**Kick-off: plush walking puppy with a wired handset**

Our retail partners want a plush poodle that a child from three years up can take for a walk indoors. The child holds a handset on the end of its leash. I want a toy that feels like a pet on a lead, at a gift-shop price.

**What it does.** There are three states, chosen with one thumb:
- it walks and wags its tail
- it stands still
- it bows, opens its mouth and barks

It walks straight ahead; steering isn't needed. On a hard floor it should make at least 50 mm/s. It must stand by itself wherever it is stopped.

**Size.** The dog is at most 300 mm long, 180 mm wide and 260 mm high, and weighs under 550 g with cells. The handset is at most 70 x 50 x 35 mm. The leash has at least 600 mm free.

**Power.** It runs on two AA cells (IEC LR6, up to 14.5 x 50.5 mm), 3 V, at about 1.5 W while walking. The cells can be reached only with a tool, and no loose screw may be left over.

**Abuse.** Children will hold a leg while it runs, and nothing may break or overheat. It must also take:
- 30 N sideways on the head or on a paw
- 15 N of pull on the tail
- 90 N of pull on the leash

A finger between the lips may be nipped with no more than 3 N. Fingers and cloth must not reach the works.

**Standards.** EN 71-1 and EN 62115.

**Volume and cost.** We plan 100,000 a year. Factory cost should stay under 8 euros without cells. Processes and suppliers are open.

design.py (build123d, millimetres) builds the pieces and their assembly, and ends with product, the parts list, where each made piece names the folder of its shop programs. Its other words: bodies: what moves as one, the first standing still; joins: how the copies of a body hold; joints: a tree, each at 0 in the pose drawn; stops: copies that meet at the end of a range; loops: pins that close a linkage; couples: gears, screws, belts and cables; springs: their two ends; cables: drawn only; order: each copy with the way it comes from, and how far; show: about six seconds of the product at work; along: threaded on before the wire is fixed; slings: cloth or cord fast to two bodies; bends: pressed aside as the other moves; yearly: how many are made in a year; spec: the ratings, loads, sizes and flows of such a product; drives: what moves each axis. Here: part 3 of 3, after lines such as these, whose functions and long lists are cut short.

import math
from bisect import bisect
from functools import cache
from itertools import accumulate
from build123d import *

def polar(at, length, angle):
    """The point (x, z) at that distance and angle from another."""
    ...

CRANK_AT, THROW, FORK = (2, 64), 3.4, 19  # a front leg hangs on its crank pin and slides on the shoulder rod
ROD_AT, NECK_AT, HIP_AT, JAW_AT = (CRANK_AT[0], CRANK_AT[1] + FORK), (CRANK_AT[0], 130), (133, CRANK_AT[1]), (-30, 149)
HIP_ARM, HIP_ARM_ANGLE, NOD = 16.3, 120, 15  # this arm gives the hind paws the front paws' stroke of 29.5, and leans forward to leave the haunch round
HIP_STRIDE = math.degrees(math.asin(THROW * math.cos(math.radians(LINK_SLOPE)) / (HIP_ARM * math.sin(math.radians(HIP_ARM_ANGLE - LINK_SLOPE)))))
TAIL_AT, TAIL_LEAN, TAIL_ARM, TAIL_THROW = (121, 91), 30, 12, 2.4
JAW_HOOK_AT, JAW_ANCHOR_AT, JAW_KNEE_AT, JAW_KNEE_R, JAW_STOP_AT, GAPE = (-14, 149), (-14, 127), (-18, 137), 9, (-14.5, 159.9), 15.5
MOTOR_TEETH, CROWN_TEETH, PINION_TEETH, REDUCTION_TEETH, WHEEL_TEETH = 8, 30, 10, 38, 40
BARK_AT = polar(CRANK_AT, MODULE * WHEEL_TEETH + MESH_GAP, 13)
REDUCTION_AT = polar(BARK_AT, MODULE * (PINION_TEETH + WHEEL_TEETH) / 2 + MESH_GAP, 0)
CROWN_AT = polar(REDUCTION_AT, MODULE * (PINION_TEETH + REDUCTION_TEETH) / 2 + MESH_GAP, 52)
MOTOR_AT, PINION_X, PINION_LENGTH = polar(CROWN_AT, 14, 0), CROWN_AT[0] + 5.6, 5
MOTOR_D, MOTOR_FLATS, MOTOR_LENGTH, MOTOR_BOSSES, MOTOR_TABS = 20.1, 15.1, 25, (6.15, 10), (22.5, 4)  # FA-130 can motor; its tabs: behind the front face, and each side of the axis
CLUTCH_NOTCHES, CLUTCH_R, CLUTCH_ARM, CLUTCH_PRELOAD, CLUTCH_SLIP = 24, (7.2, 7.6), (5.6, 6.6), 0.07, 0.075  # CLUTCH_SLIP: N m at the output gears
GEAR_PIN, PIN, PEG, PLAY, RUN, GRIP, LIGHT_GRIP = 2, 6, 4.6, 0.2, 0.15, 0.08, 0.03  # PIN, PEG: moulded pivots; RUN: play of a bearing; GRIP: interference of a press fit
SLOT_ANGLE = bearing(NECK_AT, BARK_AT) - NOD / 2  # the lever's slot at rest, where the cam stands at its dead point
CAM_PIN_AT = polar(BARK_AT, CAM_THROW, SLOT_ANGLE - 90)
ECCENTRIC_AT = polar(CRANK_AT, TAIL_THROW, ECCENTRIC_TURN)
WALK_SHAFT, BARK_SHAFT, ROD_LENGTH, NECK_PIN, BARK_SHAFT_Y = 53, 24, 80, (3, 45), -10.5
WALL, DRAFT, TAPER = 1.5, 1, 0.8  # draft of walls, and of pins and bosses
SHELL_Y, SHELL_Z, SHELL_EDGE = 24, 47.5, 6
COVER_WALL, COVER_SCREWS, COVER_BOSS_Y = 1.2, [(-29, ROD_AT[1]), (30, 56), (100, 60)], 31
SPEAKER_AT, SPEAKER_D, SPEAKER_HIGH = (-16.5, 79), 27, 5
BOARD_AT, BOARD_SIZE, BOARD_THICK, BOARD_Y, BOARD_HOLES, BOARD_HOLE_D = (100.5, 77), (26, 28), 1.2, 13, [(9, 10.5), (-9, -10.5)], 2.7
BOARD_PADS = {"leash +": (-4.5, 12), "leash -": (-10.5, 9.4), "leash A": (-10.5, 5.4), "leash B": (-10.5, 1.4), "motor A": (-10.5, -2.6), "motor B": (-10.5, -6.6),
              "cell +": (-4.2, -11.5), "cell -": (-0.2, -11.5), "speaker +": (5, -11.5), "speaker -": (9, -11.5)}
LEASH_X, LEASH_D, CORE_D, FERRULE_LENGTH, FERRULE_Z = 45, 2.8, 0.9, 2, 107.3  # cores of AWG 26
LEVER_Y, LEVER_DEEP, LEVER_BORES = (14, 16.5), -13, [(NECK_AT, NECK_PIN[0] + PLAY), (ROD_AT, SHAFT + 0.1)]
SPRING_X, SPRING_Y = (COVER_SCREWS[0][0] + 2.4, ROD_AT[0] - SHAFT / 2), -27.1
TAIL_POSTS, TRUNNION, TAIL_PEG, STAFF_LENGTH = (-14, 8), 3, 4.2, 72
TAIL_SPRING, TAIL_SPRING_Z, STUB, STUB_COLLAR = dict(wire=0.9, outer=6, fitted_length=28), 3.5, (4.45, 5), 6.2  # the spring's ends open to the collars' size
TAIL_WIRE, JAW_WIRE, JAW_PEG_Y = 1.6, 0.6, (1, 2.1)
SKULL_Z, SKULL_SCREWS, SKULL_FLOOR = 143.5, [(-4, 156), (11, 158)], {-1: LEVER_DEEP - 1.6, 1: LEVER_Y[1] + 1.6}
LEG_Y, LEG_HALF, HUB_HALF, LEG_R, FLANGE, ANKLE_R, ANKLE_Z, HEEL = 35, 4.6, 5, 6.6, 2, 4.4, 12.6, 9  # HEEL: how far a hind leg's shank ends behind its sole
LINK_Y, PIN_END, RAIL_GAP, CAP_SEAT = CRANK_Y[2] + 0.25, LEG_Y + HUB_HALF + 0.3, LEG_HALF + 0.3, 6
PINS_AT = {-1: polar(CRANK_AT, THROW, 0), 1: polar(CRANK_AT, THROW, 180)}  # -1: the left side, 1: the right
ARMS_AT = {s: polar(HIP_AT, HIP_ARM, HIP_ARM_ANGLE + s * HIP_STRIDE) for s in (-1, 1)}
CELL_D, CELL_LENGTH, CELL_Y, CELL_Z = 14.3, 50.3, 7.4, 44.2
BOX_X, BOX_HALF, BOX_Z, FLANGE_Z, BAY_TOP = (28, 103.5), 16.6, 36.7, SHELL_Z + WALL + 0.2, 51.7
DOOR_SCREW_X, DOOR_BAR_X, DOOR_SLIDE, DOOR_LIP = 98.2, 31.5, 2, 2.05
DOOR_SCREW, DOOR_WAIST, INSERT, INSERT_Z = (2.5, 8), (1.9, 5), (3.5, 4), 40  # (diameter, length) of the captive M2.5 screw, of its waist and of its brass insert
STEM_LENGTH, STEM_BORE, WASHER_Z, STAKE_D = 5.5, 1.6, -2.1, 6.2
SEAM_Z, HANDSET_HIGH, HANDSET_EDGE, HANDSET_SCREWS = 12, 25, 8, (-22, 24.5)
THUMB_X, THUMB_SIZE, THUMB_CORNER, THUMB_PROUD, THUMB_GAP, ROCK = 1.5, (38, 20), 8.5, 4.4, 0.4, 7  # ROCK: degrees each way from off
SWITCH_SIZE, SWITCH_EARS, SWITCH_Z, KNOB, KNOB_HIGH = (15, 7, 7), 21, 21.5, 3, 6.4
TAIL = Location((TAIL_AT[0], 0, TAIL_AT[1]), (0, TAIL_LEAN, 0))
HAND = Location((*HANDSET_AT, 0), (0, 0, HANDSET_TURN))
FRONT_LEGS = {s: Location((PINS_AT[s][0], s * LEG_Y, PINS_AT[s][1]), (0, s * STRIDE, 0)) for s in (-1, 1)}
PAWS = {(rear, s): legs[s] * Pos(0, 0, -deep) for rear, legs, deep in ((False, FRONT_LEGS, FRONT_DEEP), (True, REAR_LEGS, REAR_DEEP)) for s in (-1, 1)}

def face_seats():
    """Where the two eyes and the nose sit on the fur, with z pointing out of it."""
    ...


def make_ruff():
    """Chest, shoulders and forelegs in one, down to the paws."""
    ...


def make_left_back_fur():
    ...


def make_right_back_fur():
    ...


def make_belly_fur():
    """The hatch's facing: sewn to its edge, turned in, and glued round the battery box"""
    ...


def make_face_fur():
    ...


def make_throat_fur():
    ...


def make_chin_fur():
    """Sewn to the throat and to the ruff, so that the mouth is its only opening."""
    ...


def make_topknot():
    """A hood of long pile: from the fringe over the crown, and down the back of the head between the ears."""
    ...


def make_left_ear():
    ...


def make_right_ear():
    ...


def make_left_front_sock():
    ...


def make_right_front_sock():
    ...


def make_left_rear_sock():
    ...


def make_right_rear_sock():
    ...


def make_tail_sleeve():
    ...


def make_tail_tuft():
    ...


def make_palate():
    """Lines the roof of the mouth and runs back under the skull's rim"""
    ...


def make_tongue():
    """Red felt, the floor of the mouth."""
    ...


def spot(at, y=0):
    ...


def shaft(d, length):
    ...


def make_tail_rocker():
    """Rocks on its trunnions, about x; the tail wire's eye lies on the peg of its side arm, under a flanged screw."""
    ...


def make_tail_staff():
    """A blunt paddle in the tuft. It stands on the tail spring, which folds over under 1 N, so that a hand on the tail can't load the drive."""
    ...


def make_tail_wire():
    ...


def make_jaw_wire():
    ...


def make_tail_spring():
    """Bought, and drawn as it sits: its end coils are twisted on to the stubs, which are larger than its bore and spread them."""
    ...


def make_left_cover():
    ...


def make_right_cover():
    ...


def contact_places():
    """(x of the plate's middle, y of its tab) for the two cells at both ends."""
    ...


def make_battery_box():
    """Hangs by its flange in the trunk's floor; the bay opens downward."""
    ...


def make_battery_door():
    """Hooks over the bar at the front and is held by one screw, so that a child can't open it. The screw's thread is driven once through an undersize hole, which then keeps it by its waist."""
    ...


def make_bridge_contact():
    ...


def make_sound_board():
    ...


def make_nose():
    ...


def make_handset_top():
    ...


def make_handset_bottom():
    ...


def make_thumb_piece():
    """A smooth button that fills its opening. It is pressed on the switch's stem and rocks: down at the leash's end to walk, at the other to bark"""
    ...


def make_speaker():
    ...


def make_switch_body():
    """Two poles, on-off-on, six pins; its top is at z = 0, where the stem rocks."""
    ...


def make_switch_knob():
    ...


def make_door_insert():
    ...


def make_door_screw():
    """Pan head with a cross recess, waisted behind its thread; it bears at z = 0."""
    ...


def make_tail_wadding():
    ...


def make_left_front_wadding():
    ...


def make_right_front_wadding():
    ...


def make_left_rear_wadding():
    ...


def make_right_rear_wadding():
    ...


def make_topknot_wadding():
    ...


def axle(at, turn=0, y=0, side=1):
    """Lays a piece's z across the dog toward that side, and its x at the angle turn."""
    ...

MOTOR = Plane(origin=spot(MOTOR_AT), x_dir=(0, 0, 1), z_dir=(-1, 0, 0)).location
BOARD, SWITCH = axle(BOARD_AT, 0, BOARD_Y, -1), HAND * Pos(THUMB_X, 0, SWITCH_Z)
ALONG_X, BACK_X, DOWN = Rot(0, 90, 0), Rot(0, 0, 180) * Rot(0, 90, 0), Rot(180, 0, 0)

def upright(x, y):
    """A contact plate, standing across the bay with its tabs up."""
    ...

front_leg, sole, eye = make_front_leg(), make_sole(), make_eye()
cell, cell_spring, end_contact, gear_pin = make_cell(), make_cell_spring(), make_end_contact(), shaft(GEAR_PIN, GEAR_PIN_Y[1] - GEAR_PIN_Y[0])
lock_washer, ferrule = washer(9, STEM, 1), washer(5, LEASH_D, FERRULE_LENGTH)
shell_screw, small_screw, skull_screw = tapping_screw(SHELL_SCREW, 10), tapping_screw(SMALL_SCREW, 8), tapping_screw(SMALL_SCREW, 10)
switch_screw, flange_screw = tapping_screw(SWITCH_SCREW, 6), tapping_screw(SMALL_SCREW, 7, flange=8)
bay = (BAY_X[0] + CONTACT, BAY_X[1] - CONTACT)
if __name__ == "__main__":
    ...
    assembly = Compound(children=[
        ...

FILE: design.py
        axle(JAW_AT, 0, -12) * shaft(GEAR_PIN, 24),  # Jaw pin-1
        make_jaw_wire(),  # Jaw wire-1
        TAIL * make_tail_rocker(),  # Tail rocker-1
        TAIL * Pos(0, 0, TAIL_SPRING_Z) * make_tail_spring(),  # Tail spring-1
        TAIL * make_tail_staff(),  # Tail staff-1
        make_tail_wire(),  # Tail wire-1
        axle(TAIL_AT, 0, -TAIL_ARM - TAIL_PEG / 2, -1) * flange_screw,  # Flange screw-5
        *[axle(at, 0, JAW_PEG_Y[1]) * flange_screw for at in (JAW_HOOK_AT, JAW_ANCHOR_AT)],  # Flange screw
        make_battery_box(),  # Battery box-1
        make_battery_door(),  # Battery door-1
        Pos(DOOR_SCREW_X, 0, BOX_Z - WALL) * DOWN * make_door_screw(),  # Door screw-1
        Pos(DOOR_SCREW_X, 0, INSERT_Z + INSERT[1]) * make_door_insert(),  # Door insert-1
        upright(contact_places()[0][0], 0) * make_bridge_contact(),  # Bridge contact-1
        *[upright(*at) * end_contact for at in contact_places()[2:]],  # End contact
        Pos(bay[0], -CELL_Y, CELL_Z) * ALONG_X * cell_spring,  # Cell spring-1
        Pos(bay[1], CELL_Y, CELL_Z) * BACK_X * cell_spring,  # Cell spring-2
        Pos(bay[1] - CELL_LENGTH, -CELL_Y, CELL_Z) * ALONG_X * cell,  # Cell-1
        Pos(bay[0] + CELL_LENGTH, CELL_Y, CELL_Z) * BACK_X * cell,  # Cell-2
        BOARD * make_sound_board(),  # Sound board-1
        *[BOARD * Pos(*at, BOARD_THICK) * small_screw for at in BOARD_HOLES],  # Small screw
        axle(SPEAKER_AT, 0, SHELL_Y - WALL, -1) * make_speaker(),  # Speaker-1
        Pos(LEASH_X, 0, FERRULE_Z) * ferrule,  # Leash ferrule-1
        make_belly_fur(),  # Belly fur-1
        make_ruff(),  # Ruff-1
        make_left_back_fur(),  # Left back fur-1
        make_right_back_fur(),  # Right back fur-1
        make_left_front_sock(),  # Left front sock-1
        make_right_front_sock(),  # Right front sock-1
        make_left_rear_sock(),  # Left rear sock-1
        make_right_rear_sock(),  # Right rear sock-1
        PAWS[False, -1] * make_left_front_wadding(),  # Left front wadding-1
        PAWS[False, 1] * make_right_front_wadding(),  # Right front wadding-1
        PAWS[True, -1] * make_left_rear_wadding(),  # Left rear wadding-1
        PAWS[True, 1] * make_right_rear_wadding(),  # Right rear wadding-1
        TAIL * make_tail_sleeve(),  # Tail sleeve-1
        TAIL * make_tail_tuft(),  # Tail tuft-1
        TAIL * make_tail_wadding(),  # Tail wadding-1
        make_throat_fur(),  # Throat fur-1
        make_palate(),  # Palate-1
        make_tongue(),  # Tongue-1
        make_chin_fur(),  # Chin fur-1
        make_face_fur(),  # Face fur-1
        make_topknot(),  # Topknot-1
        make_topknot_wadding(),  # Topknot wadding-1
        make_left_ear(),  # Left ear-1
        make_right_ear(),  # Right ear-1
        *[seat * eye for seat in face_seats()[:2]],  # Eye
        face_seats()[2] * make_nose(),  # Nose-1
        *[seat * Pos(0, 0, WASHER_Z) * lock_washer for seat in face_seats()],  # Lock washer
        HAND * make_handset_bottom(),  # Handset bottom-1
        HAND * make_handset_top(),  # Handset top-1
        *[HAND * Pos(x, 0, SEAM_Z + 1) * DOWN * small_screw for x in HANDSET_SCREWS],  # Small screw
        SWITCH * make_switch_body(),  # Switch body-1
        SWITCH * make_switch_knob(),  # Switch knob-1
        *[SWITCH * Pos(s * SWITCH_EARS / 2, 0, 0) * switch_screw for s in (-1, 1)],  # Switch screw
        HAND * Pos(THUMB_X, 0, 0) * make_thumb_piece(),  # Thumb piece-1
        HAND * Pos(-28.9, 0, SEAM_Z) * ALONG_X * ferrule,  # Leash ferrule-2
        make_left_cover(),  # Left cover-1
        make_right_cover(),  # Right cover-1
        *[axle(at, 0, s * (COVER_BOSS_Y + WALL), s) * small_screw for s in (-1, 1) for at in COVER_SCREWS],  # Small screw
    ])


# ---------------------------------------------------------------- Product
def made(material, finish, *names, **more):
    return {name: {"folder": name.lower().replace(" ", "_"), "material": material, "finish": finish, **more} for name in names}


def copies(name, *numbers):
    return [f"{name}-{n}" for n in numbers]


def one(*names):
    return [f"{name}-1" for name in names]


def put(what, way=None, travel=40, **more):
    return {"put": [what] if isinstance(what, str) else what, **({"from": list(way), "travel": travel} if way else {}), **more}


def hinge(name, on, moves, at, axis=(0, -1, 0), **more):
    return {"name": name, "type": "hinge", "on": on, "moves": moves, "at": list(at), "axis": list(axis), **more}


def point(frame, *p):
    return list((frame * Pos(*p)).position)


def heading(frame, *way):
    return list((frame * Pos(*way)).position - frame.position)


def lead(d, colour, *points):
    """A cable through (point, direction) pairs."""
    return {"d": d, "finish": f"{colour} plastic", "through": [["trunk", list(p), list(way)] for p, way in points]}


def pad(name):
    """Where a lead is soldered into the board."""
    return point(BOARD, *BOARD_PADS[name], BOARD_THICK), (0, 1, 0)


def switch_pin(column, row):
    return point(SWITCH, 4.5 * column, 2 * row, -SWITCH_SIZE[2] - 2)


def leash_core(k, name, colour, column, row):
    """One of the four cores: from its pad on the board, through the leash's sheath, to its pin on the switch."""
    start, shift = pad(name)[0], Vector(*polar((0, 0), CORE_D / math.sqrt(2), 90 * k), 0)
    return lead(CORE_D, colour, (start, LEFT), ((86, 5, start[2] + 1), (-1, 0, 0.3)), ((80, 7 + k, 91 - k), FRONT), ((53, 7 + k, 94.5), FRONT),
                *((Vector(p) + shift, way) for p, way in zip(LEASH, LEASH_WAYS)),
                (point(HAND, -22, 5.5 * row, 8 - column), HAND_X), (point(HAND, -11, 5 * row, 7 - column), HAND_X), (switch_pin(column, row), heading(HAND, 1, -row, 0)))


LEFT, RIGHT, ABOVE, BELOW, FRONT, REAR = (0, -1, 0), (0, 1, 0), (0, 0, 1), (0, 0, -1), (-1, 0, 0), (1, 0, 0)
SIDES = {-1: "left", 1: "right"}
TAIL_WAY, HAND_X = heading(TAIL, 0, 0, 1), heading(HAND, 1, 0, 0)
RATIO = CROWN_TEETH / MOTOR_TEETH * REDUCTION_TEETH / PINION_TEETH * WHEEL_TEETH / PINION_TEETH
MOTOR_RPM, MOTOR_RUNNING, EFFICIENCY = 6000, 0.001, 0.65  # through leash and fuse; N m. Stalled so, it would give 0.11 N m at the cranks: the clutch slips first
DRIVE = {"by": one("Motor can", "Motor shaft"), "rated": round(MOTOR_RUNNING * RATIO * EFFICIENCY, 3), "peak": CLUTCH_SLIP, "speed": round(MOTOR_RPM * 6 / RATIO)}
LEASH = [(LEASH_X, 0, FERRULE_Z - 3), (LEASH_X, 0, 122), (46, -12, 133), (47, -38, 117), (57, -50, 103), (74, -62, 74), (95, -72, 49), (117, -80, 27), (127, -86, 10), (114, -91, 2),
         (98, -82, 1.5), (87, -56, 1.5), (77, -31, 1.5), (66, -1, 1.5), (62, 20, 1.5),
         (62, 46, 1.5), (66, 68, 1.5), (78, 77, 1.5), (89, 67, 1.5), (88, 44, 1.5),  # the slack of a 700 mm leash lies behind the dog
         (86, 19, 3), (86, -15, 14), (84, -66, 24), (90, -93, 22), (93, -105, 12),
         (82, -108, 4), (71, -92, 1.5), (60, -72, 2), (50, -62, 4), (39, -63, 7), point(HAND, -31, 0, SEAM_Z), point(HAND, -27, 0, SEAM_Z)]
LEASH_WAYS = [ABOVE, ABOVE, *(list((Vector(b) - Vector(a)).normalized()) for a, b in zip(LEASH[1:-3], LEASH[3:-1])), HAND_X, HAND_X]
CORES = [("leash +", "red", 0, -1), ("leash -", "black", 0, 1), ("leash A", "yellow", -1, 1), ("leash B", "white", -1, -1)]  # pad, colour, the switch pin's column and row
LEGS = [*copies("Front leg", 1, 2), *one("Left rear leg", "Right rear leg")]
SOCKS, WADS = ([f"{name.title()} {end} {piece}-1" for end in ("front", "rear") for name in SIDES.values()] for piece in ("sock", "wadding"))
BACKS = one("Left back fur", "Right back fur")
CUFFS = [*one("Ruff", "Ruff"), *BACKS]  # the panel that each leg runs in
FUR_FINISH, SHELL_FINISH, GEAR_FINISH, NYLON_FINISH = "#f77fb4 fabric", "#f2b8cc plastic", "white plastic", "#e6dcb4 plastic"

product = {
    "name": "Plush walking poodle with a wired handset",
    "yearly": 100000,
    "pieces": {
        **made("fabric", FUR_FINISH, "Ruff", "Left back fur", "Right back fur", "Belly fur", "Face fur", "Throat fur", "Chin fur", "Palate", "Topknot", "Left ear", "Right ear",
               "Left front sock", "Right front sock", "Left rear sock", "Right rear sock", "Tail sleeve", "Tail tuft"),
        **made("felt", "#c81e32 felt", "Tongue"),
        **made("ABS", "black plastic", "Eye", "Nose", set=True),
        **made("ABS", SHELL_FINISH, "Left shell", "Right shell", "Battery box", "Battery door", "Left skull", "Right skull", "Jaw", "Neck lever", "Front leg", "Left rear leg", "Right rear leg",
               "Tail staff", "Left cover", "Right cover"),
        **made("ABS", "#e8e0c8 plastic", "Left gearbox", "Right gearbox"),
        **made("acetal (POM)", GEAR_FINISH, "Crown gear", "Bark cam", "Tail eccentric", "Tail rocker", "Crank", "Rod cap"),
        **made("acetal (POM)", GEAR_FINISH, "Pawl hub", "Clutch pinion", flexible=True),
        **made("PA6", NYLON_FINISH, "Motor pinion", "Reduction gear", "Output gear"),
        **made("TPE", "#f58cb8 rubber", "Sole"),
        **made("cold-heading steel C10C", "nickel steel", "Walk shaft", "Bark shaft", "Leg rod"),
        **made("steel DC01", "zinc steel", "Side link"),
        **made("brass C260", "nickel", "End contact", "Bridge contact", set=True),
        **made("stainless steel 304", "stainless steel", "Tail wire"),
        **made("spring steel", "nickel steel", "Return spring", "Cell spring", "Jaw wire"),
        **made("FR4", "green plastic", "Sound board"),
        **made("ABS", "#3db8dc plastic", "Handset top"),
        **made("ABS", "#f5e68c plastic", "Handset bottom", "Thumb piece"),
        "Motor can": {"bought": "DC motor 130 with knurled shaft, 3 V, 7000 rpm, 1.5 A stalled", "material": "steel", "finish": "zinc steel", "grams": 16},
        "Motor shaft": {"bought": "DC motor 130 with knurled shaft, 3 V, 7000 rpm, 1.5 A stalled", "material": "steel", "finish": "steel", "grams": 0.9},
        "Switch body": {"bought": "rocker switch DPDT on-off-on, without cap, 6 V 2 A", "material": "steel", "finish": "nickel steel", "grams": 1.5},
        "Switch knob": {"bought": "rocker switch DPDT on-off-on, without cap, 6 V 2 A", "material": "PA6", "finish": "black plastic", "grams": 0.2},
        "Speaker": {"bought": "speaker 27 mm, 8 ohm 0.25 W", "material": "steel", "finish": "black plastic", "grams": 5},
        "Cell": {"bought": "CELL AA"},
        "Gear pin": {"bought": "ISO2338 2x18"},
        "Jaw pin": {"bought": "ISO2338 2x24"},

        "Tail spring": {"bought": "close-wound spring, wire 0.9, 6 x 28", "material": "spring steel", "finish": "nickel steel", "grams": 2.6},
        "Neck pin": {"bought": f"ISO2338 {NECK_PIN[0]}x{NECK_PIN[1]}"},
        "Shell screw": {"bought": "TAPPING 2.6x10"},
        "Small screw": {"bought": "TAPPING 2.3x8"},
        "Skull screw": {"bought": "TAPPING 2.3x10"},
        "Switch screw": {"bought": "TAPPING 2x6"},
        "Flange screw": {"bought": "flanged tapping screw 2.3 x 7, flange 8", "material": "steel", "finish": "zinc steel", "grams": 0.6,
                         "threads": [{"male": True, "d": 2.3, "pitch": -1, "from": [0, 0, 0], "to": [0, 0, -7]}]},
        "Door screw": {"bought": "captive pan head screw M2.5 x 8, waisted", "material": "steel", "finish": "zinc steel", "grams": 0.5,
                       "threads": [{"male": True, "d": DOOR_SCREW[0], "pitch": 0.45, "from": [0, 0, -DOOR_WAIST[1]], "to": [0, 0, -DOOR_SCREW[1]]}]},
        "Door insert": {"bought": "INSERT M2.5x4"},
        "Lock washer": {"bought": "push-on lock washer for 4 mm safety eyes", "material": "steel", "finish": "zinc steel", "grams": 0.2},
        "Leash ferrule": {"bought": f"cable stop, crimped on {LEASH_D} mm cable", "material": "brass", "finish": "brass", "grams": 0.2},
        "Tail wadding": {"bought": "polyester fibre wadding", "material": "foam", "finish": "white fabric", "grams": 0.8},
        **{wad[:-2]: {"bought": "polyester fibre wadding", "material": "foam", "finish": "white fabric", "grams": 0.8 if "front" in wad else 0.5} for wad in WADS},
        "Topknot wadding": {"bought": "polyester fibre wadding, pad", "material": "foam", "finish": "white fabric", "grams": 3},
    },
    "bodies": {
        "trunk": one("Right shell", "Left shell"),
        "rotor": one("Motor shaft", "Motor pinion"),
        "crown gear": one("Crown gear"),
        "reduction gear": one("Reduction gear", "Clutch pinion"),
        "bark gear": ["Output gear-2"],
        "walk gear": ["Output gear-1"],
        "cranks": [*one("Walk shaft", "Pawl hub", "Tail eccentric"), *copies("Crank", 1, 2), *copies("Flange screw", 1, 2)],
        "cam": [*one("Bark shaft", "Bark cam"), "Pawl hub-2"],
        "left front leg": [LEGS[0], SOCKS[0], WADS[0]],
        "right front leg": [LEGS[1], SOCKS[1], WADS[1]],
        "left rear leg": [LEGS[2], SOCKS[2], WADS[2], "Flange screw-3", "Sole-1"],
        "right rear leg": [LEGS[3], SOCKS[3], WADS[3], "Flange screw-4", "Sole-2"],
        "left link": ["Side link-1"],
        "right link": ["Side link-2"],
        "head": [*one("Neck lever", "Leg rod", "Left skull", "Right skull", "Jaw pin", "Palate", "Face fur", "Throat fur", "Topknot", "Topknot wadding", "Left ear", "Right ear", "Nose"),
                 *copies("Rod cap", 1, 2), *copies("Skull screw", 1, 2, 3, 4), *copies("Eye", 1, 2), *copies("Lock washer", 1, 2, 3)],
        "jaw": [*one("Jaw", "Tongue", "Chin fur"), "Flange screw-6"],
        "jaw wire": one("Jaw wire"),
        "tail": [*one("Tail rocker", "Tail spring", "Tail staff", "Tail wadding", "Tail tuft", "Tail sleeve"), "Flange screw-5"],
        "tail wire": one("Tail wire"),
        "thumb piece": one("Thumb piece", "Switch knob"),
    },
    "joins": [
        *([*one(a, b), "press"] for a, b in (("Motor pinion", "Motor shaft"), ("Pawl hub", "Walk shaft"), ("Tail eccentric", "Walk shaft"), ("Bark cam", "Bark shaft"),
                                             ("Tail spring", "Tail rocker"), ("Tail spring", "Tail staff"), ("Door insert", "Battery box"), ("Thumb piece", "Switch knob"))),
        ["Pawl hub-2", "Bark shaft-1", "press"],
        *([c, "Walk shaft-1", "press"] for c in copies("Crank", 1, 2)),
        *([f"Rod cap-{n + 1}", f"Leg rod-{n // 2 + 1}", "press"] for n in range(4)),
        *([sole, leg, "press"] for sole, leg in zip(copies("Sole", 1, 2), LEGS[2:])),
        *([sock, leg, "glue"] for sock, leg in zip(SOCKS[:2], LEGS)), [*one("Speaker", "Right shell"), "glue"],
        *([c, "Battery box-1", "stake"] for c in [*one("Bridge contact"), *copies("End contact", 1, 2)]),
        ["Cell spring-1", "Bridge contact-1", "solder"], ["Cell spring-2", "End contact-2", "solder"],
        *([c, f"Lock washer-{n + 1}", "stake"] for n, c in enumerate([*copies("Eye", 1, 2), "Nose-1"])),
        # The pads of wadding in tail and topknot are tacked on with hot melt, so that they stay while the fur is drawn over them
        *([*one(a, b), "glue"] for a, b in (("Belly fur", "Battery box"), ("Palate", "Left skull"), ("Palate", "Right skull"), ("Tongue", "Jaw"),
                                            ("Nose", "Face fur"), ("Tail wadding", "Tail staff"), ("Tail tuft", "Tail wadding"), ("Topknot wadding", "Left skull"))),
        *([*one(a, b), "sew"] for a, b in (("Left back fur", "Right back fur"), ("Belly fur", "Ruff"), ("Face fur", "Palate"), ("Face fur", "Throat fur"),
                                           ("Throat fur", "Ruff"), ("Topknot", "Face fur"), ("Topknot", "Throat fur"), ("Left ear", "Topknot"), ("Right ear", "Topknot"),
                                           ("Chin fur", "Tongue"), ("Chin fur", "Throat fur"), ("Chin fur", "Ruff"), ("Tail sleeve", "Tail tuft"))),
        *([other, back, "sew"] for back in BACKS for other in one("Ruff", "Belly fur", "Tail sleeve")),
        *([sock, cuff, "sew"] for sock, cuff in zip(SOCKS, CUFFS)),
    ],
    "joints": [
        # The two output gears turn against each other. Forward, the walk ratchet holds and the bark ratchet clicks past; in reverse they change parts.
        hinge("walk", "trunk", "cranks", spot(CRANK_AT)),
        # The pawls catch the cam one way and drag on it the other; at rest the return spring keeps it at its dead point
        hinge("bark", "trunk", "cam", spot(BARK_AT), holds_by=["Pawl hub-2", "Output gear-2"]),
        hinge("walk gear", "trunk", "walk gear", spot(CRANK_AT, 4)),
        hinge("bark gear", "trunk", "bark gear", spot(BARK_AT, 4)),
        hinge("reduction gear", "trunk", "reduction gear", spot(REDUCTION_AT)),
        hinge("crown gear", "trunk", "crown gear", spot(CROWN_AT)),
        hinge("motor", "trunk", "rotor", spot(MOTOR_AT), REAR),
        hinge("nod", "trunk", "head", spot(NECK_AT), range=[0, NOD]),
        hinge("jaw", "head", "jaw", spot(JAW_AT), range=[0, GAPE]),
        hinge("jaw wire", "trunk", "jaw wire", spot(JAW_ANCHOR_AT, sum(JAW_PEG_Y) / 2)),
        hinge("wag", "trunk", "tail", spot(TAIL_AT), heading(TAIL, 1, 0, 0), range=[-17, 17]),
        # The slide is the play of the wire's eye between the eccentric's flange and the ring on the gearbox
        {"name": "tail wire", "type": "turn-slide", "on": "cranks", "moves": "tail wire", "at": spot(ECCENTRIC_AT, -TAIL_ARM), "axis": list(RIGHT), "range": [0, 0.6]},
        *(joint for s, name in SIDES.items() for joint in (
            hinge(f"{name} shoulder", "cranks", f"{name} front leg", spot(PINS_AT[s], s * LEG_Y)),
            hinge(f"{name} link", "cranks", f"{name} link", spot(PINS_AT[s], s * LINK_Y)),
            hinge(f"{name} hip", "trunk", f"{name} rear leg", spot(HIP_AT, s * LEG_Y), range=sorted((0, -s * round(2 * HIP_STRIDE, 1)))))),
        hinge("thumb piece", "trunk", "thumb piece", point(SWITCH, 0, 0, 0), heading(HAND, 0, 1, 0), range=[-ROCK, ROCK], holds_by=one("Switch knob", "Switch body")),
    ],
    "stops": [{"joint": "thumb piece", "at": s * ROCK, "between": one("Switch knob", "Switch body")} for s in SIDES],
    "loops": [
        {"between": ["head", "cam"], "at": spot(CAM_PIN_AT, sum(LEVER_Y) / 2), "axis": list(LEFT), "type": "slot", "along": spot(polar((0, 0), 1, SLOT_ANGLE))},
        {"between": ["jaw wire", "jaw"], "at": spot(JAW_HOOK_AT, sum(JAW_PEG_Y) / 2), "axis": list(LEFT)},
        {"between": ["tail", "tail wire"], "at": point(TAIL, 0, -TAIL_ARM, 0), "axis": list(LEFT), "type": "ball"},
        *(loop for s, name in SIDES.items() for loop in (
            {"between": [f"{name} front leg", "head"], "at": spot(ROD_AT, s * LEG_Y), "axis": list(LEFT), "type": "slot", "along": heading(FRONT_LEGS[s], 0, 0, 1)},
            {"between": [f"{name} link", f"{name} rear leg"], "at": spot(ARMS_AT[s], s * LINK_Y), "axis": list(LEFT)})),
    ],
    "couples": [
        {"follows": "walk gear", "drive": "walk", "ratio": 1, "between": one("Output gear", "Pawl hub")},
        {"follows": "bark gear", "drive": "walk gear", "ratio": -1, "between": copies("Output gear", 2, 1)},
        {"follows": "reduction gear", "drive": "bark gear", "ratio": -WHEEL_TEETH / PINION_TEETH, "between": ["Clutch pinion-1", "Output gear-2"]},
        {"follows": "crown gear", "drive": "reduction gear", "ratio": -REDUCTION_TEETH / PINION_TEETH, "between": one("Crown gear", "Reduction gear")},
        {"follows": "motor", "drive": "crown gear", "ratio": -CROWN_TEETH / MOTOR_TEETH, "between": one("Motor pinion", "Crown gear")},
    ],
    "drives": [{"joint": "walk", **DRIVE}],  # the one motor is listed once; in reverse it turns the bark cam, with the same torque and speed
    "slings": [*([f"{name.title()} {piece}-1", "trunk", f"{name} {end} leg"] for name in SIDES.values() for piece, end in (("front sock", "front"), ("back fur", "rear"))),
               ["Throat fur-1", "trunk", "head"], ["Ruff-1", "trunk", "head"], ["Ruff-1", "trunk", "jaw"], ["Chin fur-1", "head", "jaw"], ["Tail sleeve-1", "trunk", "tail"]],
    "bends": [*([f"Pawl hub-{n}", f"Output gear-{n}"] for n in (1, 2)), one("Ruff", "Jaw"), *(["Ruff-1", leg] for leg in LEGS[:2])],
    "springs": [{"copy": "Return spring-1", "from": ["trunk", [SPRING_X[0], SPRING_Y, ROD_AT[1]]], "to": ["head", [SPRING_X[1], SPRING_Y, ROD_AT[1]]]}],
    # Two AA cells, 3 V, feed two rails on the sound board. The motor's, through a resettable fuse that holds 0.75 A: 0.45 A running, 0.7 A as the clutch slips, 1 A stalled.
    # Two leash cores take it to the handset's switch; two bring it back, to the board and on to the motor: plus on B to walk, plus on A to bark.
    # The switch's middle position is the stop: it opens both poles.
    # The sound's, through a 0.35 A resettable fuse: the voice chip, which sleeps until lead A goes high, and its transistor, which drives the speaker (0.2 A).
    "cables": [
        lead(LEASH_D, "#e01840", *zip(LEASH, LEASH_WAYS)),
        *(leash_core(k, *core) for k, core in enumerate(CORES)),
        *(lead(CORE_D, colour, (tab := point(MOTOR, s * MOTOR_TABS[1], MOTOR_FLATS / 2 + 2.6, -MOTOR_TABS[0]), REAR), ((86, 7.5, (tab[2] + pad(core)[0][2]) / 2), (1, -0.5, -0.7)), pad(core))
          for core, colour, s in (("motor A", "yellow", 1), ("motor B", "white", -1))),
        *(lead(CORE_D, colour, ((at[0] + 1.4, at[1], BAY_TOP + 3.1), ABOVE), ((x, 2, 62), (0.3, 0.3, 1)), pad(core)) for core, colour, at, x in zip(("cell +", "cell -"), ("red", "black"), contact_places()[2:], (96, 99))),
        *(lead(0.7, "blue", (spot(polar(SPEAKER_AT, 11, a), SHELL_Y - WALL - 2.5), LEFT), ((-10, 12 - k, 54), (1, 0, -0.7)), ((18, 12 - k, 51.5), REAR), ((42, 12 - k, 55.5), REAR),
               ((84, 4 - k, 58.5), REAR), ((101 + 2 * k, 3 - k, 65), (0.6, 1, 0.2)), pad(core)) for k, (core, a) in enumerate((("speaker +", -100), ("speaker -", -80)))),
        *(lead(0.7, colour, (switch_pin(-1, row), heading(HAND, 1, 0, -0.5 - 0.2 * row)), (switch_pin(1, -row), heading(HAND, 1, 0, 0.5 + 0.2 * row))) for colour, row in (("white", -1), ("yellow", 1))),
    ],
    "order": [
        {"group": "motor", "steps": [put(one("Motor can", "Motor shaft")), put("Motor pinion-1", FRONT, 15)]},
        {"group": "walk shaft", "steps": [put("Walk shaft-1"), put("Pawl hub-1", RIGHT)]},
        {"group": "bark shaft", "steps": [put("Bark shaft-1"), put("Pawl hub-2", RIGHT)]},
        {"group": "clutch", "steps": [put("Reduction gear-1"), put("Clutch pinion-1", RIGHT, 15)]},
        {"group": "gearbox", "steps": [put("Left gearbox-1"), put(copies("Gear pin", 1, 2), RIGHT), put("Crown gear-1", RIGHT), put("@clutch", RIGHT), put("@motor", RIGHT),
                                       put("@walk shaft", RIGHT, 60), put("@bark shaft", RIGHT), put("Output gear-1", RIGHT), put("Output gear-2", RIGHT), put("Right gearbox-1", RIGHT),
                                       put(copies("Small screw", 1, 2, 3, 4), LEFT), put("Bark cam-1", RIGHT)]},
        {"group": "bridge contact", "steps": [put("Bridge contact-1"), put("Cell spring-1", REAR, 10)]},
        {"group": "minus contact", "steps": [put("End contact-2"), put("Cell spring-2", FRONT, 10)]},
        {"group": "battery box", "steps": [put("Battery box-1"), put("Door insert-1", ABOVE, 20), put("@bridge contact", BELOW), put("@minus contact", BELOW), put("End contact-1", BELOW)]},
        {"group": "tail", "steps": [put("Tail rocker-1"), put("Tail spring-1", TAIL_WAY, 15), put("Tail staff-1", TAIL_WAY, 15)]},
        put("Right shell-1"), put("Speaker-1", LEFT), put("Sound board-1", LEFT), put(copies("Small screw", 5, 6), LEFT), put("Neck pin-1", LEFT, 70), put("Neck lever-1", LEFT, 70),
        put("@gearbox", LEFT, 70), put("@tail", LEFT), put("Tail wire-1", LEFT), put(["Tail eccentric-1", "Flange screw-5"], LEFT), put("@battery box", LEFT, 60), put("Leash ferrule-1", LEFT),
        put("Left shell-1", LEFT, 70), put(copies("Shell screw", 1, 2, 3, 4, 5), LEFT), put(copies("Leg rod", 1, 2), LEFT, 90), put("Return spring-1", LEFT),
        *(step for n, (way, rear, flank) in enumerate(((LEFT, LEGS[2], "Left cover-1"), (RIGHT, LEGS[3], "Right cover-1")), 1) for step in (
            {"group": f"hind leg {n}", "steps": [put(rear), put(f"Side link-{n}", RIGHT if n == 1 else LEFT), put(f"Flange screw-{n + 2}", RIGHT if n == 1 else LEFT)]},
            put(f"Crank-{n}", way), put(f"@hind leg {n}", way), put(f"Front leg-{n}", way), put([f"Flange screw-{n}", *copies("Rod cap", n, n + 2)], way),
            put(flank, way), put(copies("Small screw", *range(3 * n + 6, 3 * n + 9)), way))),
        put("Left skull-1", LEFT, 60), put(copies("Skull screw", 1, 2), LEFT), put("Jaw pin-1", RIGHT), put("Jaw-1", RIGHT, 60), put("Jaw wire-1", RIGHT),
        put(copies("Flange screw", 6, 7), RIGHT), put("Right skull-1", RIGHT), put(copies("Skull screw", 3, 4), RIGHT),
        put(WADS, BELOW), put("Tail wadding-1", TAIL_WAY), put("Topknot wadding-1", ABOVE),
        # Coat and hood are sewn on the machine, inside out, and turned. The walker goes in by the hatch and the centre seam, left open from there to the tail; that and the collar are closed by hand.
        {"group": "coat", "steps": [put(BACKS[0]), put("Belly fur-1", RIGHT), put(BACKS[1], RIGHT), put("Ruff-1", FRONT), put(SOCKS, BELOW), put("Tail sleeve-1", TAIL_WAY),
                                    put("Tail tuft-1", TAIL_WAY)]},
        {"group": "chin", "steps": [put("Chin fur-1"), put("Tongue-1", ABOVE)]},
        {"group": "hood", "steps": [put("Face fur-1"), *(step for n, (stem, seat) in enumerate(zip([*copies("Eye", 1, 2), "Nose-1"], face_seats()), 1)
                                                         for step in (put(stem, heading(seat, 0, 0, 1), 12), put(f"Lock washer-{n}", heading(seat, 0, 0, -1), 10))),
                                    put("Palate-1", BELOW), put("Throat fur-1", BELOW), put("Topknot-1", ABOVE), put("Left ear-1", LEFT, 20), put("Right ear-1", RIGHT, 20),
                                    put("@chin", FRONT)]},
        put("@coat", in_place="opened"), *(put(f"Sole-{n}", heading(PAWS[True, s], 0, 0, -1), 15) for n, s in enumerate(SIDES, 1)),
        put("@hood", ABOVE, 110),
        {"group": "handset", "steps": [put("Handset bottom-1"), put(one("Switch body", "Switch knob"), ABOVE), put(copies("Switch screw", 1, 2), ABOVE), put("Leash ferrule-2", ABOVE),
                                       put("Thumb piece-1", ABOVE), put("Handset top-1", ABOVE), put(copies("Small screw", 7, 8), BELOW)]},
        put("@handset", LEFT), put(copies("Cell", 1, 2), BELOW), put("Battery door-1", path=[[DOOR_SLIDE, 0, 0], [0, 0, -20]]), put("Door screw-1", BELOW),
    ],
    "show": [{"move": {"thumb piece": -ROCK}, "seconds": 0.3}, {"move": {"walk": 1440}, "seconds": 3, "steady": True}, {"move": {"thumb piece": ROCK}, "seconds": 0.5},
             {"move": {"walk": 1440, "bark": 1080}, "seconds": 2.4, "steady": True}, {"move": {"thumb piece": 0}, "seconds": 0.3}],
    "spec": {"grams": 400, "volts": 3, "watts": 1.5,
             # A child's push on the head and on the paws. The tail's spring folds away from a hand, so there it is a pull on the staff and a push on the rocker.
             "loads": [{"on": "Neck lever-1", "newtons": 30, "way": list(RIGHT), "at": spot(SKULL_SCREWS[1], LEVER_DEEP)},
                       {"on": LEGS[0], "newtons": 30, "way": list(LEFT), "at": point(PAWS[False, -1], 0, 0, ANKLE_Z)},
                       {"on": LEGS[2], "newtons": 30, "way": list(RIGHT), "at": point(PAWS[True, -1], HEEL, 0, ANKLE_Z)},
                       {"on": "Tail staff-1", "newtons": 15, "way": TAIL_WAY, "at": point(TAIL, 0, 0, 60)},
                       {"on": "Tail rocker-1", "newtons": 15, "way": list(RIGHT), "at": point(TAIL, 0, 0, TAIL_SPRING_Z + STUB[1])}]},
}
